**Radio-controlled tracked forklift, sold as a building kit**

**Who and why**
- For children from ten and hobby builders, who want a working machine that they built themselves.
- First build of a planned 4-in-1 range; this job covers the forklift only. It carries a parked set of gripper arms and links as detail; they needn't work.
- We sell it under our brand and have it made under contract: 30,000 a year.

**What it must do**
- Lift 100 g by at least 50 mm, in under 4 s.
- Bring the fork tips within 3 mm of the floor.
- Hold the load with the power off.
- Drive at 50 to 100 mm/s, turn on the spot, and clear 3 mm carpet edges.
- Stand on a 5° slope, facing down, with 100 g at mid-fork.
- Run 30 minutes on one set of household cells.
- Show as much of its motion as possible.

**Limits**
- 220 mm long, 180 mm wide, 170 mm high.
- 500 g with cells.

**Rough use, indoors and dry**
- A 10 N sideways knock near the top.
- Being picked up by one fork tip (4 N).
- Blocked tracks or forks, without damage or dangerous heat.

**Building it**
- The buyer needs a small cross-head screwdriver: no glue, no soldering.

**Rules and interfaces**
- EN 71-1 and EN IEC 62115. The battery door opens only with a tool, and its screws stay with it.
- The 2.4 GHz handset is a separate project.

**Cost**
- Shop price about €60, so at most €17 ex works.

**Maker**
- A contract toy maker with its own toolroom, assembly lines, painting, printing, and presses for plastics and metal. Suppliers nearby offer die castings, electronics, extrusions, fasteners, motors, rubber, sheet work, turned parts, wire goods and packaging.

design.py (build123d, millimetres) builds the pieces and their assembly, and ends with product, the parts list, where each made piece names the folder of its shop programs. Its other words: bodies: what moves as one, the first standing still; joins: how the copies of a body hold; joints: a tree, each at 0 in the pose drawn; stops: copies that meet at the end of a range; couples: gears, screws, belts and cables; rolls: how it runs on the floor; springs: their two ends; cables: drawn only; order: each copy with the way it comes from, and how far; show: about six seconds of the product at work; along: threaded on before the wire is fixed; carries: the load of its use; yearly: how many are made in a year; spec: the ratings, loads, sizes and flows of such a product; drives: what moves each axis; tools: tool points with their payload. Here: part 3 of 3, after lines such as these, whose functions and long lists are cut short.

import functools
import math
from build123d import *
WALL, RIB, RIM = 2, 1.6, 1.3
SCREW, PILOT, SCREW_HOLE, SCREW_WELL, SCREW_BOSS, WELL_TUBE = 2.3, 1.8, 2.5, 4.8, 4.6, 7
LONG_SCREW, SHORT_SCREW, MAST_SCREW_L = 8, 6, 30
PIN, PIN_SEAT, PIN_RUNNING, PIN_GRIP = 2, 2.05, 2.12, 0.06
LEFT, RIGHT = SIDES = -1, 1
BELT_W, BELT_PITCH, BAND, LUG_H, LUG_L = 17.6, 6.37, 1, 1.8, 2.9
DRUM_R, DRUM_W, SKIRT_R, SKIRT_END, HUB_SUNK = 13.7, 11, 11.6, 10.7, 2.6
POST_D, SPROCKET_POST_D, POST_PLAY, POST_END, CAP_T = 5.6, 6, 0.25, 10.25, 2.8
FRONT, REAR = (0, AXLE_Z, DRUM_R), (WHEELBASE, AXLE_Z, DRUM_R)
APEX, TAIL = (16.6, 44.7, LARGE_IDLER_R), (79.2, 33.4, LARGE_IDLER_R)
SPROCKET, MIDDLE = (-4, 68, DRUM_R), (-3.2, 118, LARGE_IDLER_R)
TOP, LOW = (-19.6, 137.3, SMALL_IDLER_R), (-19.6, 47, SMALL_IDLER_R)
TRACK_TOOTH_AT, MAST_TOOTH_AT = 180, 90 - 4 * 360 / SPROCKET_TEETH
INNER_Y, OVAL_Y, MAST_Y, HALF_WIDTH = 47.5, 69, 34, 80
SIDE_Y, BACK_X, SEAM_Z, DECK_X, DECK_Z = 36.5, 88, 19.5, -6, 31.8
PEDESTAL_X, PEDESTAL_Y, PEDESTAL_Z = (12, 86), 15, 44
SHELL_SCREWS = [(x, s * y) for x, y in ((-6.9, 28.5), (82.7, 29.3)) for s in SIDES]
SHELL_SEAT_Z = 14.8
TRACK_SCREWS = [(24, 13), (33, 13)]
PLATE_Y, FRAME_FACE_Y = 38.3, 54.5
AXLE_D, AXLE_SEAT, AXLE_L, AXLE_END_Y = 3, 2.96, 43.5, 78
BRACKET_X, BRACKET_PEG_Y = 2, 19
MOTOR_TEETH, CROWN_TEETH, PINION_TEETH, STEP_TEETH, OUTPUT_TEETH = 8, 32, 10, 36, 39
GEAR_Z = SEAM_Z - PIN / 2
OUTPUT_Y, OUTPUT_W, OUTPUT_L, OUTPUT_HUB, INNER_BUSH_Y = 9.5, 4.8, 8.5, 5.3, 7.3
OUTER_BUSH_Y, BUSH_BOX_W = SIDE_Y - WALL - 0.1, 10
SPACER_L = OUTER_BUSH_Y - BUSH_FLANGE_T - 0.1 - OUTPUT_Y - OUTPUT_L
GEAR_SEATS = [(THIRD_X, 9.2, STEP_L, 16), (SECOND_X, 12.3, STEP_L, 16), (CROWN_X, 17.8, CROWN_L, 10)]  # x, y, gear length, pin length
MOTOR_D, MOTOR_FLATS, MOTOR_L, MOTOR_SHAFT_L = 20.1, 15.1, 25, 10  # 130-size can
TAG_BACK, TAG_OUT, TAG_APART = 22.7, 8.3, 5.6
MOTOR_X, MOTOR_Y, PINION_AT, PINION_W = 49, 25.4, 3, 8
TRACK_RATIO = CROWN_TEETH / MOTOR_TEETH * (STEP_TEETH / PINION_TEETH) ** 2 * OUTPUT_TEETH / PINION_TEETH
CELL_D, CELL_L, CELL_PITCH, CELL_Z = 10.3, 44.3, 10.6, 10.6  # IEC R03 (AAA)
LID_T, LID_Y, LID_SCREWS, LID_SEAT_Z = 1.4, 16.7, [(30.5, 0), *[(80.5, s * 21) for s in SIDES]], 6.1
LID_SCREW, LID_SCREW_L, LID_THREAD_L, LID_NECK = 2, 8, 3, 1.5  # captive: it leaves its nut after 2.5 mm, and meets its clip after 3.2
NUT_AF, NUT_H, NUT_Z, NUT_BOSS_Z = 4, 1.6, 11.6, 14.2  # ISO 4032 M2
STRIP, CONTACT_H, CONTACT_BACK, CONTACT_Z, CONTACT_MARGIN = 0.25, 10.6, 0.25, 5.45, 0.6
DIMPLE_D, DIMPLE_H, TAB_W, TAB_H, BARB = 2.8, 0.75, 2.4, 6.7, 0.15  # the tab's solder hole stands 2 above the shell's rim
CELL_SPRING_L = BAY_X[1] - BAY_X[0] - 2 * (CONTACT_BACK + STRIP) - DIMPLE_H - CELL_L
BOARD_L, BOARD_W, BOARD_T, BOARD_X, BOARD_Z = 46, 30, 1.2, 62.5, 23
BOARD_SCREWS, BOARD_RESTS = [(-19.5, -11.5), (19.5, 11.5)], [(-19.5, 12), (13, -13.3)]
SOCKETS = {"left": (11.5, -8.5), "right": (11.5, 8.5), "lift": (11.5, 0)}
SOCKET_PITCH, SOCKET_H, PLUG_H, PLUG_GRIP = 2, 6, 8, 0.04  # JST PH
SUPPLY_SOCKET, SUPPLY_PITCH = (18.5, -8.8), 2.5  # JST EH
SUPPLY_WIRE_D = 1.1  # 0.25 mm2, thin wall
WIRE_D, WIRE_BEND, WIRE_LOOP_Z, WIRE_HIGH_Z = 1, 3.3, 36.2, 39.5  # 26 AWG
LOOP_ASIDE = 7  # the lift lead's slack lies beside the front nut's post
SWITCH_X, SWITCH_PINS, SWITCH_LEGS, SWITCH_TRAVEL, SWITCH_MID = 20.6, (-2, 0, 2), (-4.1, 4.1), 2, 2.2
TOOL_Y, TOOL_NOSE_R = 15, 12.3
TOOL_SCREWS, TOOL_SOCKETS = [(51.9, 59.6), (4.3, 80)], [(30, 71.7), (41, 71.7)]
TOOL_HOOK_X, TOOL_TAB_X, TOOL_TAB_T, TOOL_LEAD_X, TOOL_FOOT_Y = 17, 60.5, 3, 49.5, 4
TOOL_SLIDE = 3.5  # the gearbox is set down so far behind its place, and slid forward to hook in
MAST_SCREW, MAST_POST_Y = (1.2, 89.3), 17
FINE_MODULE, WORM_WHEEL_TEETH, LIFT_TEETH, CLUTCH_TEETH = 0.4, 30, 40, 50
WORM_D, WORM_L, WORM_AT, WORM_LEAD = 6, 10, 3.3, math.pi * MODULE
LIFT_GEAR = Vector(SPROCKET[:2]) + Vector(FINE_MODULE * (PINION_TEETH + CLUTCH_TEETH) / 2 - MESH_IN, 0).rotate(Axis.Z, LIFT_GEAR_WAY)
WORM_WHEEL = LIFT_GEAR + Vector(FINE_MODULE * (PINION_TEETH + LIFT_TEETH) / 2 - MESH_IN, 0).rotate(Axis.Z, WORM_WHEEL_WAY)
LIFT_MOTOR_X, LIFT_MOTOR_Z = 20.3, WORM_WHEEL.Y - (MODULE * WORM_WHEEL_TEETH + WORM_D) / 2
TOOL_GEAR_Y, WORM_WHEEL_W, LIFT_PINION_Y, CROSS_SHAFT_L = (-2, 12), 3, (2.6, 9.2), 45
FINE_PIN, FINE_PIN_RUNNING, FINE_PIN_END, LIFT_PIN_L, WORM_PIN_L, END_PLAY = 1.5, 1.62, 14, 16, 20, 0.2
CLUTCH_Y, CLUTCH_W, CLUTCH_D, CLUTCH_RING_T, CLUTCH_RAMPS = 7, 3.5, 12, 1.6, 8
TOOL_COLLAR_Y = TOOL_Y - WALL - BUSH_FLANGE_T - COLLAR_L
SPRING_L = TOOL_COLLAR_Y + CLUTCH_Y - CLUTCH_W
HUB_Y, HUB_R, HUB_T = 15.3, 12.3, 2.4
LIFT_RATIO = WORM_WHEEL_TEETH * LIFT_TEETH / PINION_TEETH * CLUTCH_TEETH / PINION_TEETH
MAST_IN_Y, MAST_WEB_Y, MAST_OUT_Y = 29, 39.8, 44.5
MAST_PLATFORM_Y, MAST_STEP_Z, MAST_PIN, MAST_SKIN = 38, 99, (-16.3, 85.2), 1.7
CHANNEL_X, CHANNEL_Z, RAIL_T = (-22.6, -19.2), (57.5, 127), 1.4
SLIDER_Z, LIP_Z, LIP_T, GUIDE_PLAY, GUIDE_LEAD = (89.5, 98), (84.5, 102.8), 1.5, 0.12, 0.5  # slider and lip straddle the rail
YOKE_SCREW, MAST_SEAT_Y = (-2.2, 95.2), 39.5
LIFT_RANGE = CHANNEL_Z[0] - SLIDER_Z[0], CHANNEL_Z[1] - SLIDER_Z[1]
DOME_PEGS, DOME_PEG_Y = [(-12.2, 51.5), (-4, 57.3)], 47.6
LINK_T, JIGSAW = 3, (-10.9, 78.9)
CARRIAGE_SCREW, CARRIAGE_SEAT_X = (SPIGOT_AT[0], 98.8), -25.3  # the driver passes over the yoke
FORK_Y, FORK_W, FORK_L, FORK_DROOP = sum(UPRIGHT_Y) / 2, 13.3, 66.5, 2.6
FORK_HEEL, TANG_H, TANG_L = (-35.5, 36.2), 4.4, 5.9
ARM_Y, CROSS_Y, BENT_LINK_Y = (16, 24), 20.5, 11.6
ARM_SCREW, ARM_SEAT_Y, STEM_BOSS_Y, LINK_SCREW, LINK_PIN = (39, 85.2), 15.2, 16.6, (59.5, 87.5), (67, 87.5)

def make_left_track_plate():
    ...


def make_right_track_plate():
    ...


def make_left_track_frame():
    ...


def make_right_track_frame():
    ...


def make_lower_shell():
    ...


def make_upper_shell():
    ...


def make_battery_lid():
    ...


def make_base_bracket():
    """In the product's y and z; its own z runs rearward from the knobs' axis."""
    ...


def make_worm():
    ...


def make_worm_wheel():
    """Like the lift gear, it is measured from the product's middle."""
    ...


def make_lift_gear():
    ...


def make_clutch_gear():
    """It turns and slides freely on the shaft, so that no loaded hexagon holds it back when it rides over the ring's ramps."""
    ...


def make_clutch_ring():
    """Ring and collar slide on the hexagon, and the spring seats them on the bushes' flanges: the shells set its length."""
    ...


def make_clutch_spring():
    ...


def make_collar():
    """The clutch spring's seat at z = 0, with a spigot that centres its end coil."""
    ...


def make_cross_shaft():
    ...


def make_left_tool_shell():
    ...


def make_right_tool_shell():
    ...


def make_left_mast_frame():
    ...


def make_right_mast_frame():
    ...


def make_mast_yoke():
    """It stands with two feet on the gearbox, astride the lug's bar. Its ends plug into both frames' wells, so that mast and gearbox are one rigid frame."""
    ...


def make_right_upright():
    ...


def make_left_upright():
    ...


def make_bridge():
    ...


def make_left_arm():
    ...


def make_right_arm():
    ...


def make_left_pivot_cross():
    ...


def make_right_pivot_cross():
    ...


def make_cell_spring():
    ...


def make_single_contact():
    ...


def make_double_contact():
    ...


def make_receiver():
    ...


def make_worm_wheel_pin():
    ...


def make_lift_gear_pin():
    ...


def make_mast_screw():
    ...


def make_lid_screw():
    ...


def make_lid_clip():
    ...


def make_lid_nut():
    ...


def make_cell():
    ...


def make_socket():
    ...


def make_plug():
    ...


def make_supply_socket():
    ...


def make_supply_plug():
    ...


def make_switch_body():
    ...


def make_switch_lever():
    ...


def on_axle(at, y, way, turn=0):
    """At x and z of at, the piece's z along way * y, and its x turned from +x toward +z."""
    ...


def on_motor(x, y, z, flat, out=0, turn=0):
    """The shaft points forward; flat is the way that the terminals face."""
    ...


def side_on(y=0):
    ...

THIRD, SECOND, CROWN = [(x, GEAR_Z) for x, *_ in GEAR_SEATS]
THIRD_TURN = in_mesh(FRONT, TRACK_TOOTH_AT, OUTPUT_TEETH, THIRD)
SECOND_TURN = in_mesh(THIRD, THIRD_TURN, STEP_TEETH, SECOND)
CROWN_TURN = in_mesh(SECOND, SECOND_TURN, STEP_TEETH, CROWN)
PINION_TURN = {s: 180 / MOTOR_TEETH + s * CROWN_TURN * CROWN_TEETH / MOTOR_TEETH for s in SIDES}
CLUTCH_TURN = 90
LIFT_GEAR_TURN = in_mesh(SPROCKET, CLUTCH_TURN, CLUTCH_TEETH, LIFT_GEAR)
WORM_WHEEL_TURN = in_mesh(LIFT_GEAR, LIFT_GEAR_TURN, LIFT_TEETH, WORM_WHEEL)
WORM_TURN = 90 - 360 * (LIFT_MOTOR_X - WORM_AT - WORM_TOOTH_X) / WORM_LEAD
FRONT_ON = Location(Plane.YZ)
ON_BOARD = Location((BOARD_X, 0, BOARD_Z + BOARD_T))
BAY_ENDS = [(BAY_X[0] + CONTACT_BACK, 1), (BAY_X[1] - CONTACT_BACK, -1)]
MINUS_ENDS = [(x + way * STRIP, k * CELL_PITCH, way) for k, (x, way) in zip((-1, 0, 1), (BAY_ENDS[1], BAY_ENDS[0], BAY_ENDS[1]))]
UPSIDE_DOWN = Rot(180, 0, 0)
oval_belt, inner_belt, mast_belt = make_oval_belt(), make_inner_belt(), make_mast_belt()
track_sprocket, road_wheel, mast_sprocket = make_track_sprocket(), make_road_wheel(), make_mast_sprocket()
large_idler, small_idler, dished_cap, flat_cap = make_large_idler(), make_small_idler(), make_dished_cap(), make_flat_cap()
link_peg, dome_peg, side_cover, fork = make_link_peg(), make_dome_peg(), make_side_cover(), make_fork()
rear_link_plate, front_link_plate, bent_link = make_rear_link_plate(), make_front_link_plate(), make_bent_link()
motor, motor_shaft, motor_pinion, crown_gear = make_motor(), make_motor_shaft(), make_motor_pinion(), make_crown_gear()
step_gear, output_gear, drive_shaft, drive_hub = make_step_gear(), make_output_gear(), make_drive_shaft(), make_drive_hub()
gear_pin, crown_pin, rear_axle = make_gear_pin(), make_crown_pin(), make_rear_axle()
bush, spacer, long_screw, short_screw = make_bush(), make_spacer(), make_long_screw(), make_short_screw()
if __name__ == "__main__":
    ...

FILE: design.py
    mast_screw, lid_screw, lid_clip, lid_nut = make_mast_screw(), make_lid_screw(), make_lid_clip(), make_lid_nut()
    cell, cell_spring, single_contact, double_contact = make_cell(), make_cell_spring(), make_single_contact(), make_double_contact()
    socket, plug = make_socket(), make_plug()
    track_motors = {s: functools.partial(on_motor, MOTOR_X, s * MOTOR_Y, GEAR_Z, (0, s, 0)) for s in SIDES}
    lift_motor = functools.partial(on_motor, LIFT_MOTOR_X, 0, LIFT_MOTOR_Z, (0, 0, 1))
    wheel_places = [(s * y, s * way) for s in SIDES for y, way in ((INNER_Y, 1), (OVAL_Y, -1))]
    assembly = Compound(children=[
        Location() * make_lower_shell(),  # Lower shell-1
        Location() * make_upper_shell(),  # Upper shell-1
        Location() * make_battery_lid(),  # Battery lid-1
        Pos(BRACKET_X, 0, 0) * FRONT_ON * make_base_bracket(),  # Base bracket-1
        *[Location(Plane((x + way * CELL_SPRING_L, y, CELL_Z), (0, 1, 0), (way, 0, 0))) * cell for x, y, way in MINUS_ENDS],  # Cell
        *[Location(Plane((x, y, CELL_Z), (0, 1, 0), (way, 0, 0))) * cell_spring for x, y, way in MINUS_ENDS],  # Cell spring
        *[Location(Plane((x, way * CELL_PITCH, CONTACT_Z), (0, way, 0), (way, 0, 0))) * single_contact for x, way in BAY_ENDS],  # Single contact
        *[Location(Plane((x, -way * CELL_PITCH / 2, CONTACT_Z), (0, way, 0), (way, 0, 0))) * double_contact for x, way in BAY_ENDS],  # Double contact
        Pos(BOARD_X, 0, BOARD_Z) * make_receiver(),  # Receiver-1
        *[ON_BOARD * Pos(*at) * socket for at in SOCKETS.values()],  # Socket
        *[ON_BOARD * Pos(*at) * plug for at in SOCKETS.values()],  # Plug
        ON_BOARD * Pos(*SUPPLY_SOCKET) * make_supply_socket(),  # Supply socket-1
        ON_BOARD * Pos(*SUPPLY_SOCKET) * make_supply_plug(),  # Supply plug-1
        ON_BOARD * Pos(SWITCH_X, 0) * make_switch_body(),  # Switch body-1
        ON_BOARD * Pos(SWITCH_X, 0) * make_switch_lever(),  # Switch lever-1
        *[place() * motor for place in (*track_motors.values(), lift_motor)],  # Motor
        *[place() * motor_shaft for place in (*track_motors.values(), lift_motor)],  # Motor shaft
        *[track_motors[s](PINION_AT, PINION_TURN[s]) * motor_pinion for s in SIDES],  # Motor pinion
        *[on_axle(CROWN, s * GEAR_SEATS[2][1], s, CROWN_TURN) * crown_gear for s in SIDES],  # Crown gear
        *[on_axle(at, s * seat[1], s, turn) * step_gear for s in SIDES for at, seat, turn in ((SECOND, GEAR_SEATS[1], SECOND_TURN), (THIRD, GEAR_SEATS[0], THIRD_TURN))],  # Step gear
        *[on_axle(FRONT, s * OUTPUT_Y, s, TRACK_TOOTH_AT) * output_gear for s in SIDES],  # Output gear
        *[on_axle((x, GEAR_Z), s * (y + (length - pin) / 2), s) * gear_pin for s in SIDES for x, y, length, pin in GEAR_SEATS[1::-1]],  # Gear pin
        *[on_axle((x, GEAR_Z), s * (y + (length - pin) / 2), s) * crown_pin for s in SIDES for x, y, length, pin in GEAR_SEATS[2:]],  # Crown pin
        *[on_axle(FRONT, s * OUTPUT_Y, s) * drive_shaft for s in SIDES],  # Drive shaft
        *[on_axle(FRONT, s * y, s * way) * bush for s in SIDES for y, way in ((INNER_BUSH_Y + 0.05, -1), (OUTER_BUSH_Y, 1))],  # Bush
        *[on_axle(SPROCKET, s * (TOOL_Y - WALL), s) * bush for s in SIDES],  # Bush
        *[on_axle(FRONT, s * (OUTPUT_Y + OUTPUT_L + SPACER_L), -s) * spacer for s in SIDES],  # Spacer
        on_axle(SPROCKET, -TOOL_COLLAR_Y, -1, CLUTCH_TURN) * make_collar(),  # Collar-1
        side_on() * make_left_track_plate(),  # Left track plate-1
        side_on() * make_right_track_plate(),  # Right track plate-1
        side_on() * make_left_track_frame(),  # Left track frame-1
        side_on() * make_right_track_frame(),  # Right track frame-1
        *[on_axle(REAR, s * AXLE_END_Y, -s) * rear_axle for s in SIDES],  # Rear axle
        *[on_axle(FRONT, y, way, TRACK_TOOTH_AT) * track_sprocket for y, way in wheel_places],  # Track sprocket
        *[on_axle(REAR, y, way) * road_wheel for y, way in wheel_places],  # Road wheel
        *[on_axle(at, s * INNER_Y, s) * large_idler for s in SIDES for at in (APEX, TAIL)],  # Large idler
        *[on_axle(at, s * (INNER_Y + POST_END), s) * dished_cap for s in SIDES for at in (APEX, TAIL)],  # Dished cap
        *[side_on(s * INNER_Y) * inner_belt for s in SIDES],  # Inner belt
        *[side_on(s * OVAL_Y) * oval_belt for s in SIDES],  # Oval belt
        *[on_axle(FRONT, 0, s) * side_cover for s in SIDES],  # Side cover
        side_on() * make_left_tool_shell(),  # Left tool shell-1
        side_on() * make_right_tool_shell(),  # Right tool shell-1
        lift_motor(WORM_AT, WORM_TURN) * make_worm(),  # Worm-1
        on_axle(WORM_WHEEL, 0, 1, WORM_WHEEL_TURN) * make_worm_wheel(),  # Worm wheel-1
        on_axle(LIFT_GEAR, 0, 1, LIFT_GEAR_TURN) * make_lift_gear(),  # Lift gear-1
        on_axle(WORM_WHEEL, FINE_PIN_END, -1) * make_worm_wheel_pin(),  # Worm wheel pin-1
        on_axle(LIFT_GEAR, FINE_PIN_END, -1) * make_lift_gear_pin(),  # Lift gear pin-1
        on_axle(SPROCKET, -CROSS_SHAFT_L / 2, 1, CLUTCH_TURN) * make_cross_shaft(),  # Cross shaft-1
        on_axle(SPROCKET, CLUTCH_Y, 1, CLUTCH_TURN) * make_clutch_gear(),  # Clutch gear-1

        on_axle(SPROCKET, CLUTCH_Y, 1, CLUTCH_TURN) * make_clutch_ring(),  # Clutch ring-1
        on_axle(SPROCKET, -TOOL_COLLAR_Y, 1) * make_clutch_spring(),  # Clutch spring-1
        *[on_axle(SPROCKET, s * HUB_Y, s, CLUTCH_TURN) * drive_hub for s in SIDES],  # Drive hub
        *[on_axle(SPROCKET, s * MAST_Y, -s, CLUTCH_TURN) * mast_sprocket for s in SIDES],  # Mast sprocket
        Location() * make_mast_yoke(),  # Mast yoke-1
        side_on() * make_left_mast_frame(),  # Left mast frame-1
        side_on() * make_right_mast_frame(),  # Right mast frame-1
        *[on_axle(MIDDLE, s * MAST_Y, -s) * large_idler for s in SIDES],  # Large idler
        *[on_axle(MIDDLE, s * (MAST_Y - POST_END), -s, 30) * dished_cap for s in SIDES],  # Dished cap
        *[on_axle(at, s * MAST_Y, -s) * small_idler for s in SIDES for at in (TOP, LOW)],  # Small idler
        *[on_axle(at, s * (MAST_Y - POST_END), -s) * flat_cap for s in SIDES for at in (TOP, LOW)],  # Flat cap
        *[side_on(s * MAST_Y) * mast_belt for s in SIDES],  # Mast belt
        *[side_on(s * (MAST_OUT_Y + LINK_T / 2)) * rear_link_plate for s in SIDES],  # Rear link plate
        *[side_on(s * (MAST_OUT_Y + LINK_T / 2)) * front_link_plate for s in SIDES],  # Front link plate
        *[on_axle(at, s * (MAST_OUT_Y + LINK_T), s) * link_peg for s in SIDES for at in (SPROCKET, LOW)],  # Link peg
        *[on_axle(at, s * DOME_PEG_Y, s) * dome_peg for s in SIDES for at in DOME_PEGS],  # Dome peg
        FRONT_ON * make_bridge(),  # Bridge-1
        FRONT_ON * make_left_upright(),  # Left upright-1
        FRONT_ON * make_right_upright(),  # Right upright-1
        *[Location((FORK_HEEL[0], s * FORK_Y, FORK_HEEL[1]), (0, -FORK_DROOP, 0)) * fork for s in SIDES],  # Fork
        side_on() * make_left_pivot_cross(),  # Left pivot cross-1
        side_on() * make_right_pivot_cross(),  # Right pivot cross-1
        side_on() * make_left_arm(),  # Left arm-1
        side_on() * make_right_arm(),  # Right arm-1
        *[side_on(s * (BENT_LINK_Y - LINK_T / 2)) * bent_link for s in SIDES],  # Bent link
        *[Pos(*at, SHELL_SEAT_Z) * UPSIDE_DOWN * long_screw for at in SHELL_SCREWS],  # Long screw
        *[on_axle(at, s * (PLATE_Y + RIM), s) * long_screw for s in SIDES for at in TRACK_SCREWS],  # Long screw
        *[on_axle(at, -WALL - 0.6, -1) * long_screw for at in TOOL_SCREWS],  # Long screw
        Pos(TOOL_TAB_X, 0, PEDESTAL_Z + TOOL_TAB_T) * long_screw,  # Long screw-11
        *[on_axle(YOKE_SCREW, s * MAST_PLATFORM_Y, s) * long_screw for s in SIDES],  # Long screw
        *[on_axle(MAST_SCREW, s * MAST_SEAT_Y, s) * mast_screw for s in SIDES],  # Mast screw
        *[on_axle(LINK_SCREW, s * (BENT_LINK_Y - LINK_T), -s) * long_screw for s in SIDES],  # Long screw
        *[ON_BOARD * Pos(*at) * short_screw for at in BOARD_SCREWS],  # Short screw
        *[FRONT_ON * Pos(s * CARRIAGE_SCREW[0], CARRIAGE_SCREW[1], CARRIAGE_SEAT_X) * short_screw for s in SIDES],  # Short screw
        *[on_axle(ARM_SCREW, s * ARM_SEAT_Y, -s) * short_screw for s in SIDES],  # Short screw
        *[Pos(*at, LID_SEAT_Z) * UPSIDE_DOWN * lid_screw for at in LID_SCREWS],  # Lid screw
        *[Pos(*at, LID_SEAT_Z + LID_T) * lid_clip for at in LID_SCREWS],  # Lid clip
        *[Pos(*at, NUT_Z) * lid_nut for at in LID_SCREWS],  # Lid nut
    ])

YELLOW, GREY, DARK, BLACK, WHITE = "#f6c500 plastic", "#8f9295 plastic", "#4d4f52 plastic", "#1d1d1f plastic", "#ecebe4 plastic"
ACETAL = "acetal (POM)"
MADE = [
    ("ABS", YELLOW, ["Lower shell", "Upper shell", "Battery lid", "Left track frame", "Right track frame", "Side cover", "Left tool shell", "Right tool shell", "Left mast frame", "Right mast frame", "Mast yoke"]),
    ("ABS", GREY, ["Rear link plate", "Front link plate", "Left upright", "Right upright", "Left arm", "Right arm", "Bent link"]),
    ("ABS", DARK, ["Base bracket", "Left track plate", "Right track plate"]),
    ("ABS", BLACK, ["Fork"]),
    ("TPE", "black rubber", ["Oval belt", "Inner belt", "Mast belt"]),
    (ACETAL, YELLOW, ["Dished cap", "Flat cap", "Link peg", "Dome peg"]),
    (ACETAL, GREY, ["Large idler", "Small idler", "Left pivot cross", "Right pivot cross", "Bridge"]),
    (ACETAL, DARK, ["Track sprocket", "Road wheel", "Mast sprocket", "Drive hub"]),
    (ACETAL, WHITE, ["Motor pinion", "Crown gear", "Step gear", "Output gear", "Worm", "Worm wheel", "Lift gear", "Clutch gear", "Clutch ring", "Collar", "Spacer"]),
    ("steel C45", "zinc steel", ["Drive shaft", "Cross shaft", "Rear axle"]),
    ("brass C260", "brass", ["Bush"]),
    ("spring steel", "steel", ["Clutch spring"]),
    ("spring steel", "nickel", ["Cell spring"]),
    ("brass C260", "nickel", ["Single contact", "Double contact"]),
    ("FR4", "green plastic", ["Receiver"]),
]
MOTOR = "130-size brushed DC motor for up to 4.5 V, 0.5 A, 38 mm shaft"
SWITCH = "right-angle slide switch SK12D07, SPDT, 12 V 0.1 A"
MOTOR_RPM, MOTOR_TORQUE, MOTOR_STALL = 9500, 0.00082, 0.0011  # N m; the stall is at the drivers' current limit, 0.67 A
TRACK_EFFICIENCY, CLUTCH_TORQUE = 0.6, 0.08
PITCH_R = DRUM_R + BAND / 2
pieces = {name: {"folder": name.lower().replace(" ", "_"), "material": material, "finish": finish} for material, finish, names in MADE for name in names}
pieces |= {
    "Motor": {"bought": MOTOR, "material": "steel", "finish": "zinc steel", "grams": 16},
    "Motor shaft": {"bought": MOTOR, "material": "steel", "finish": "steel", "grams": 0.9},
    "Switch body": {"bought": SWITCH, "material": "zinc steel", "finish": "zinc steel", "grams": 0.37},
    "Switch lever": {"bought": SWITCH, "material": "pom", "finish": "black plastic", "grams": 0.04},
    "Socket": {"bought": "board socket JST B2B-PH-K, 2 poles, 2 A", "material": "PA6", "finish": WHITE, "grams": 0.15},
    "Plug": {"bought": "keyed plug JST PHR-2, 2 poles, 2 A", "material": "PA6", "finish": WHITE, "grams": 0.1},
    "Supply socket": {"bought": "board socket JST B2B-EH-A, 2 poles, 3 A", "material": "PA6", "finish": WHITE, "grams": 0.15},
    "Supply plug": {"bought": "keyed plug JST EHR-2, 2 poles, 3 A", "material": "PA6", "finish": WHITE, "grams": 0.1},
    "Cell": {"bought": "CELL AAA"},
    "Gear pin": {"bought": f"ISO2338 {PIN}x{GEAR_SEATS[0][3]}"},
    "Crown pin": {"bought": f"ISO2338 {PIN}x{GEAR_SEATS[2][3]}"},
    "Worm wheel pin": {"bought": f"ISO2338 {FINE_PIN}x{WORM_PIN_L}"},
    "Lift gear pin": {"bought": f"ISO2338 {FINE_PIN}x{LIFT_PIN_L}"},
    "Long screw": {"bought": f"TAPPING {SCREW}x{LONG_SCREW}"},
    "Short screw": {"bought": f"TAPPING {SCREW}x{SHORT_SCREW}"},
    "Mast screw": {"bought": f"TAPPING {SCREW}x{MAST_SCREW_L}"},
    "Lid screw": {"bought": f"captive pan head screw M{LID_SCREW}x{LID_SCREW_L}, cross recess, shank relieved to {LID_NECK}", "material": "steel", "finish": "zinc steel", "grams": 0.25,
                  "threads": [{"male": True, "d": LID_SCREW, "pitch": 0.4, "from": [0, 0, LID_THREAD_L - LID_SCREW_L], "to": [0, 0, -LID_SCREW_L]}]},
    "Lid clip": {"bought": f"DIN6799 {LID_NECK}"},
    "Lid nut": {"bought": f"ISO4032 M{LID_SCREW}"},
}
bodies, joints, couples, joins, drives = {"chassis": ["Lower shell-1"]}, [], [], [], []


def hinge(name, copies, at, y, axis=(0, 1, 0)):
    x, z, *_ = at
    bodies[name] = copies
    joints.append({"name": name, "type": "hinge", "on": "chassis", "moves": name, "at": [x, y, z], "axis": list(axis)})


def couple(follows, drive, follower, driver, **how):
    couples.append({"follows": follows, "drive": drive, "between": [follower, driver], **how})


def pressed(into, *copies):
    joins.extend([copy, into, "press"] for copy in copies)


def snapped(into, *copies):
    joins.extend([copy, into, "snap"] for copy in copies)


def put(way, travel, *copies):
    return {"put": list(copies), "from": list(way), "travel": travel}


def stretched(copy):
    return {"put": [copy], "in_place": "wound"}


def group(name, first, *steps):
    return {"group": name, "steps": [{"put": first}, *steps]}


UP, DOWN, AHEAD, BEHIND = (0, 0, 1), (0, 0, -1), (-1, 0, 0), (1, 0, 0)
gearing, tracks, modules, trim = [], [], {}, []
for n, s, side in ((1, LEFT, "left"), (2, RIGHT, "right")):
    a, b, out, inward, Side = 2 * n - 1, 2 * n, (0, s, 0), (0, -s, 0), side.title()
    drive, plate, frame, upright = f"{side} drive", f"{Side} track plate-1", f"{Side} mast frame-1", f"{Side} upright-1"
    # Track drive
    hinge(drive, [f"Drive shaft-{n}", f"Spacer-{n}", f"Output gear-{n}", f"Track sprocket-{a}", f"Track sprocket-{b}"], FRONT, s * INNER_Y)
    hinge(f"{side} third gear", [f"Step gear-{b}"], THIRD, s * 15)
    hinge(f"{side} second gear", [f"Step gear-{a}"], SECOND, s * 18)
    hinge(f"{side} crown", [f"Crown gear-{n}"], CROWN, s * 21)
    hinge(f"{side} rotor", [f"Motor shaft-{n}", f"Motor pinion-{n}"], (MOTOR_X, GEAR_Z), s * MOTOR_Y, (1, 0, 0))
    couple(f"{side} third gear", drive, f"Step gear-{b}", f"Output gear-{n}", ratio=-OUTPUT_TEETH / PINION_TEETH)
    couple(f"{side} second gear", f"{side} third gear", f"Step gear-{a}", f"Step gear-{b}", ratio=-STEP_TEETH / PINION_TEETH)
    couple(f"{side} crown", f"{side} second gear", f"Crown gear-{n}", f"Step gear-{a}", ratio=-STEP_TEETH / PINION_TEETH)
    couple(f"{side} rotor", f"{side} crown", f"Motor pinion-{n}", f"Crown gear-{n}", ratio=s * CROWN_TEETH / MOTOR_TEETH)
    for name, copy, at, y, sprocket, by in (("inner wheel", f"Road wheel-{a}", REAR, INNER_Y, a, "Inner"), ("outer wheel", f"Road wheel-{b}", REAR, OVAL_Y, b, "Oval"), ("apex idler", f"Large idler-{a}", APEX, INNER_Y, a, "Inner"), ("tail idler", f"Large idler-{b}", TAIL, INNER_Y, a, "Inner")):
        hinge(f"{side} {name}", [copy], at, s * y)
        couple(f"{side} {name}", drive, copy, f"Track sprocket-{sprocket}", belt=f"{by} belt-{n}")
    gain = TRACK_RATIO * TRACK_EFFICIENCY
    drives.append({"joint": drive, "by": [f"Motor-{n}", f"Motor shaft-{n}"], "rated": round(MOTOR_TORQUE * gain, 3), "peak": round(MOTOR_STALL * gain, 2), "speed": round(6 * MOTOR_RPM / TRACK_RATIO)})
    pressed(f"Drive shaft-{n}", *bodies[drive][2:])
    pressed(f"Motor shaft-{n}", f"Motor pinion-{n}")
    pressed(f"Rear axle-{n}", plate, f"Side cover-{n}")
    snapped(plate, f"Dished cap-{a}", f"Dished cap-{b}")
    gearing += [
        group(f"{side} motor", [f"Motor-{n}", f"Motor shaft-{n}"], put(AHEAD, 12, f"Motor pinion-{n}")),
        group(f"{side} train", [f"Drive shaft-{n}"], put(inward, 15, f"Output gear-{n}"), put(inward, 10, f"Bush-{a}"), put(out, 62, f"Spacer-{n}"), put(out, 50, f"Bush-{b}"),
              put(BEHIND, 12, f"Step gear-{b}"), put(out, 18, f"Gear pin-{b}"), put(BEHIND, 12, f"Step gear-{a}"), put(out, 18, f"Gear pin-{a}"),
              put(BEHIND, 12, f"Crown gear-{n}"), put(out, 18, f"Crown pin-{n}"), put(BEHIND, 12, f"@{side} motor")),
        put(UP, 25, f"@{side} train")]
    tracks += [
        put(out, 50, plate), put(out, 30, f"{Side} track frame-1"), put(out, 30, f"Long screw-{4 + a}", f"Long screw-{4 + b}"), put(out, 50, f"Rear axle-{n}"),
        put(out, 45, f"Track sprocket-{a}", f"Road wheel-{a}", f"Large idler-{a}", f"Large idler-{b}"), put(out, 12, f"Dished cap-{a}", f"Dished cap-{b}"), stretched(f"Inner belt-{n}"),
        put(out, 25, f"Track sprocket-{b}", f"Road wheel-{b}"), stretched(f"Oval belt-{n}"), put(out, 15, f"Side cover-{n}")]
    # Mast module
    for name, copy, at in (("middle idler", f"Large idler-{4 + n}", MIDDLE), ("top idler", f"Small idler-{a}", TOP), ("low idler", f"Small idler-{b}", LOW)):
        hinge(f"{side} {name}", [copy], at, s * MAST_Y)
        couple(f"{side} {name}", "mast", copy, f"Mast sprocket-{n}", belt=f"Mast belt-{n}")
    caps = f"Dished cap-{4 + n}", f"Flat cap-{a}", f"Flat cap-{b}"
    snapped(frame, *caps, f"Link peg-{a}", f"Link peg-{b}", f"Dome peg-{a}", f"Dome peg-{b}")
    snapped(f"Drive hub-{n}", f"Mast sprocket-{n}")
    snapped(f"{Side} tool shell-1", f"{Side} pivot cross-1")
    pressed(upright, f"Fork-{n}")
    modules[s] = [
        group(f"{side} module", [frame], put(inward, 25, f"Mast sprocket-{n}", f"Large idler-{4 + n}", f"Small idler-{a}", f"Small idler-{b}"), put(inward, 12, *caps), stretched(f"Mast belt-{n}")),
        put(out, 30, f"@{side} module"), put(out, 40, f"Mast screw-{n}", f"Long screw-{11 + n}")]
    trim += [
        put(AHEAD, 15, upright), put(BEHIND, 14, f"Short screw-{2 + n}"), put(AHEAD, 15, f"Fork-{n}"), put(out, 10, f"Front link plate-{n}"), put(out, 10, f"Rear link plate-{n}"), put(out, 18, f"Link peg-{a}", f"Link peg-{b}", f"Dome peg-{a}", f"Dome peg-{b}"),
        group(f"{side} arm", [f"{Side} arm-1"], put(out, 12, f"{Side} pivot cross-1"), put(inward, 8, f"Bent link-{n}"), put(inward, 12, f"Short screw-{4 + n}", f"Long screw-{13 + n}")), put(out, 15, f"@{side} arm")]

hinge("mast", ["Cross shaft-1", "Clutch gear-1", "Clutch ring-1", "Clutch spring-1", "Collar-1", "Drive hub-1", "Drive hub-2", "Mast sprocket-1", "Mast sprocket-2"], SPROCKET, 0)
joints[-1]["range"] = [math.degrees(travel / PITCH_R) for travel in LIFT_RANGE]
hinge("lift gear", ["Lift gear-1"], LIFT_GEAR, 8)
hinge("worm wheel", ["Worm wheel-1"], WORM_WHEEL, 0)
hinge("lift rotor", ["Motor shaft-3", "Worm-1"], (LIFT_MOTOR_X, LIFT_MOTOR_Z), 0, (1, 0, 0))
bodies["carriage"], bodies["switch"] = ["Bridge-1", "Left upright-1", "Right upright-1", "Fork-1", "Fork-2", "Short screw-3", "Short screw-4"], ["Switch lever-1"]
joints += [
    {"name": "lift", "type": "slide", "on": "chassis", "moves": "carriage", "at": [sum(CHANNEL_X) / 2, 0, sum(SLIDER_Z) / 2], "axis": [0, 0, 1], "range": list(LIFT_RANGE)},
    {"name": "switch", "type": "slide", "on": "chassis", "moves": "switch", "at": [BOARD_X + SWITCH_X, 0, BOARD_Z + BOARD_T + SWITCH_MID], "axis": [0, 1, 0], "range": [0, SWITCH_TRAVEL]}]
couple("lift gear", "mast", "Lift gear-1", "Clutch gear-1", ratio=-CLUTCH_TEETH / PINION_TEETH)
couple("worm wheel", "lift gear", "Worm wheel-1", "Lift gear-1", ratio=-LIFT_TEETH / PINION_TEETH)
couple("lift rotor", "worm wheel", "Worm-1", "Worm wheel-1", ratio=WORM_WHEEL_TEETH)
for n, side in ((1, "Left"), (2, "Right")):  # two pins of each upright stand in its belt's front run
    couple("lift", "mast", f"{side} upright-1", f"Mast sprocket-{n}", belt=f"Mast belt-{n}", ratio=math.radians(PITCH_R))
drives.append({"joint": "mast", "by": ["Motor-3", "Motor shaft-3"], "rated": CLUTCH_TORQUE, "peak": CLUTCH_TORQUE, "speed": round(6 * MOTOR_RPM / LIFT_RATIO)})
pressed("Cross shaft-1", "Drive hub-1", "Drive hub-2")
pressed("Motor shaft-3", "Worm-1")
lid_screws, lid_clips, lid_nuts = ([f"Lid {name}-{n + 1}" for n in range(len(LID_SCREWS))] for name in ("screw", "clip", "nut"))
joins += [[clip, screw, "snap"] for clip, screw in zip(lid_clips, lid_screws)]
snapped("Upper shell-1", "Base bracket-1")
sockets, plugs = ["Socket-1", "Socket-2", "Socket-3", "Supply socket-1"], ["Plug-1", "Plug-2", "Plug-3", "Supply plug-1"]
sprung = [("Single contact-2", AHEAD), ("Double contact-1", BEHIND), ("Double contact-2", AHEAD)]
joins += [[copy, "Receiver-1", "solder"] for copy in ("Switch body-1", *sockets)]
joins += [[plug, socket, "press"] for plug, socket in zip(plugs, sockets)]
joins += [[f"Cell spring-{k}", plate, "solder"] for k, (plate, _) in enumerate(sprung, 1)]
pressed("Lower shell-1", *lid_nuts, "Single contact-1", *(plate for plate, _ in sprung))
OPEN_SIDE, FAR_SIDE = (0, -1, 0), (0, 1, 0)


def lead(colour, *corners, d=WIRE_D):
    """A wire in the chassis, straight between rounded corners."""
    points = [Vector(corner) for corner in corners]
    ways = [(b - a).normalized() for a, b in zip(points, points[1:])]
    through = [(points[0], ways[0])]
    for corner, before, after in zip(points[1:], ways, ways[1:]):
        reach = WIRE_BEND * math.tan(math.radians(before.get_angle(after)) / 2)
        through += [(corner - before * reach, before), (corner + after * reach, after)]
    through.append((points[-1], ways[-1]))
    return {"d": d, "finish": f"{colour} rubber", "through": [["chassis", list(at), list(way)] for at, way in through]}


def plugged(socket_name, pole):
    """The last corner of a wire, and its end in the plug."""
    x, y = SOCKETS[socket_name]
    return [(BOARD_X + x + 0.5, y + pole * SOCKET_PITCH / 2, z) for z in (WIRE_LOOP_Z, BOARD_Z + BOARD_T + PLUG_H)]


def supplied(pole, height):
    """The same for a supply lead."""
    x, y = SUPPLY_SOCKET
    return [(BOARD_X + x + 0.3, y + pole * SUPPLY_PITCH / 2, z) for z in (height, BOARD_Z + BOARD_T + PLUG_H)]


# Electrics. The handset's 2.4 GHz link is the only input; there is no brake, encoder or sensor.
#   VBAT  4.5 V, 2 A peak: three AAA cells in series by the contacts and their springs, red and black leads to the 3 A supply plug, resettable fuse F1 against shorts.
#   VM    4.5 V, 2 A peak: VBAT through MOSFET Q1, which the slide switch opens and shuts, and Q2, which blocks reversed cells. Off is the stop: it cuts all drives.
#         On tired cells the drivers lock out under 2.6 V, so the motors can't pull VM lower.
#   +2V5  2.5 V, 30 mA: VM through Schottky diode D1, reservoir C8 and regulator U2; 2.3 V at the drivers' lock-out.
#         It feeds the radio controller U1 (2.0 to 3.6 V), which halts the motors when the signal is lost.
#   Left motor and lift motor: driver U3; right motor: driver U4; each by its own plug and pair of wires, pulsed to 3 V.
#         The drivers (DRV8833, 1.5 A a bridge) have dead time, and pull-downs that hold the motors off while U1 is in reset.
#         Shunts R2-4 limit each motor to 0.67 A: a blocked one (2.5 ohm) takes 1.1 W, and its can stays near 65 C.
TAG_X, TAG_Y, UNDER_DECK = MOTOR_X + TAG_BACK, MOTOR_Y + TAG_OUT, (GEAR_Z + MOTOR_D / 2 + DECK_Z - WALL) / 2
CONTACT_TAG_Z, LIFT_TAG = CONTACT_Z + CONTACT_H + TAB_H - 1.2, (LIFT_MOTOR_X + TAG_BACK, LIFT_MOTOR_Z + TAG_OUT)
cables = [
    lead("red", *[(BAY_ENDS[0][0] + STRIP + SUPPLY_WIRE_D / 2, CELL_PITCH, z) for z in (CONTACT_TAG_Z, WIRE_HIGH_Z)], (72, CELL_PITCH, WIRE_HIGH_Z), (81.5, -2, WIRE_HIGH_Z), *supplied(-1, WIRE_HIGH_Z), d=SUPPLY_WIRE_D),
    lead("black", (BAY_ENDS[1][0] - STRIP, -CELL_PITCH, CONTACT_TAG_Z), (78, -19.5, SEAM_Z), (78, -19.5, 26.6), (78, -1.7, 26.6), (78, -1.7, WIRE_LOOP_Z), *supplied(1, WIRE_LOOP_Z), d=SUPPLY_WIRE_D)]
for s, side in ((LEFT, "left"), (RIGHT, "right")):
    for colour, pole, start, rise_x in (("red", s, [(TAG_X, s * TAG_Y, GEAR_Z + TAG_APART)], 67.7), ("black", -s, [(x, s * TAG_Y, GEAR_Z - TAG_APART) for x in (TAG_X, 67.7)], 66)):
        y = plugged(side, pole)[0][1]
        cables.append(lead(colour, *start, (*start[-1][:2], UNDER_DECK), (rise_x, y, UNDER_DECK), (rise_x, y, WIRE_LOOP_Z), *plugged(side, pole)))
for colour, s in (("red", LEFT), ("black", RIGHT)):  # the loop in the pedestal is slack for plugging in while the chassis is open
    y = s * SOCKET_PITCH / 2
    loop_in_pedestal = [(TOOL_LEAD_X, y, 38.4), (24, y - LOOP_ASIDE, 38.4), (24, y - LOOP_ASIDE, 31.6), (56, y, 31.6), (66, y, WIRE_LOOP_Z)]
    cables.append(lead(colour, (LIFT_TAG[0], s * TAG_APART, LIFT_TAG[1]), (47.7, s * 6.2, LIFT_TAG[1]), (47.7, s * 6.2, 52.5), (TOOL_LEAD_X, y, 47.5), *loop_in_pedestal, *plugged("lift", s)))

product = {
    "name": "Tracked forklift robot kit",
    "yearly": 30000,
    "pieces": pieces,
    "bodies": bodies,
    "joins": joins,
    "joints": joints,
    "couples": couples,
    "drives": drives,
    "cables": cables,
    "stops": [{"joint": "lift", "at": at, "between": ["Bridge-1", "Left mast frame-1"]} for at in LIFT_RANGE],
    "springs": [{"copy": "Clutch spring-1", "from": ["mast", [SPROCKET[0], -TOOL_COLLAR_Y, SPROCKET[1]]], "to": ["mast", [SPROCKET[0], SPRING_L - TOOL_COLLAR_Y, SPROCKET[1]]]},
                *[{"copy": f"Cell spring-{k}", "from": ["chassis", [x, y, CELL_Z]], "to": ["chassis", [x + way * CELL_SPRING_L, y, CELL_Z]]} for k, (x, y, way) in enumerate(MINUS_ENDS, 1)]],
    "rolls": {"along": [-1, 0, 0], "wheels": [["left drive", "Track sprocket-2"], ["right drive", "Track sprocket-4"]]},
    "tools": [{"on": "Fork-1", "at": [FORK_HEEL[0] - FORK_L / 2, 0, FORK_HEEL[1] + 1], "payload_kg": 0.1}],  # the load lies on both forks
    "carries": [{"on": ["Fork-1", "Fork-2"], "newtons": 1}],
    "order": [
        {"put": ["Lower shell-1"]},
        put(UP, 15, *lid_nuts),
        # The supply leads are soldered to the single contacts' tabs as soon as these are in, while the shell is still empty
        put(DOWN, 24, "Single contact-1"),
        *[step for k, (plate, way) in enumerate(sprung, 1) for step in (group(f"contact {k}", [plate], put(way, 6, f"Cell spring-{k}")), put(DOWN, 24, f"@contact {k}"))],
        *gearing,
        group("receiver", ["Receiver-1"], put(UP, 10, *sockets), put(UP, 10, "Switch body-1", "Switch lever-1")),
        put(UP, 15, "@receiver"), put(UP, 12, "Short screw-1", "Short screw-2"),
        group("clutch", ["Cross shaft-1"], put(FAR_SIDE, 30, "Clutch ring-1"), put(OPEN_SIDE, 45, "Clutch gear-1"), put(OPEN_SIDE, 40, "Clutch spring-1"), put(OPEN_SIDE, 30, "Collar-1")),
        group("lift motor", ["Motor-3", "Motor shaft-3"], put(AHEAD, 12, "Worm-1")),
        group("gearbox", ["Right tool shell-1"], put(OPEN_SIDE, 20, "Bush-6"), put(OPEN_SIDE, 20, "Worm wheel pin-1", "Lift gear pin-1"), put(OPEN_SIDE, 30, "Lift gear-1"), put(OPEN_SIDE, 50, "@clutch"),
              put(OPEN_SIDE, 30, "Worm wheel-1"), put(OPEN_SIDE, 28, "@lift motor"), put(OPEN_SIDE, 25, "Bush-5"), put(OPEN_SIDE, 40, "Left tool shell-1"),
              put(OPEN_SIDE, 25, "Long screw-9", "Long screw-10"), put(OPEN_SIDE, 20, "Drive hub-1"), put(FAR_SIDE, 20, "Drive hub-2")),
        # The lift lead goes down through the pedestal, and is plugged in before the chassis is closed
        group("top", ["Upper shell-1"], put(UP, 10, "Base bracket-1"), {"put": ["@gearbox"], "path": [[TOOL_SLIDE, 0, 0], [0, 0, 20]]}, put(UP, 12, "Long screw-11")),
        put(UP, 10, *plugs), put(UP, 25, "@top"), put(DOWN, 22, *(f"Long screw-{k}" for k in range(1, 5))),
        group("lid", ["Battery lid-1"], put(DOWN, 12, *lid_screws), put(AHEAD, 6, *lid_clips)),
        put(DOWN, 15, "Cell-1", "Cell-2", "Cell-3"), put(DOWN, 12, "@lid"),
        *tracks,
        put(UP, 22, "Mast yoke-1"), *modules[RIGHT], put(OPEN_SIDE, 15, "Bridge-1"), *modules[LEFT],
        *trim,
    ],
    "show": [
        {"move": {"mast": -125}, "seconds": 1.3},
        {"move": {"roll": 70}, "seconds": 1},
        {"move": {"mast": 112}, "seconds": 2.5},
        {"move": {"roll": 0}, "seconds": 1},
        {"move": {"mast": 0}, "seconds": 1.2},
    ],
    "spec": {"size": [None, 2 * HALF_WIDTH, None], "grams": 400, "volts": 4.5,
             # A knock on the mast's top, and the robot lifted by one fork's tip
             "loads": [{"on": "Left mast frame-1", "newtons": 10, "way": [0, 1, 0], "at": [TOP[0], -MAST_OUT_Y, TOP[1]]},
                       {"on": "Fork-1", "newtons": 4, "way": [0, 0, 1], "at": [FORK_HEEL[0] - FORK_L + 2, -FORK_Y, FORK_HEEL[1] - 3]}],
             "work": [{"drive": "mast", "by": "motor", "out": "lift", "travel": LIFT_RANGE[1] - LIFT_RANGE[0], "newtons": 1.3, "rated": 1000 * CLUTCH_TORQUE}]},
}
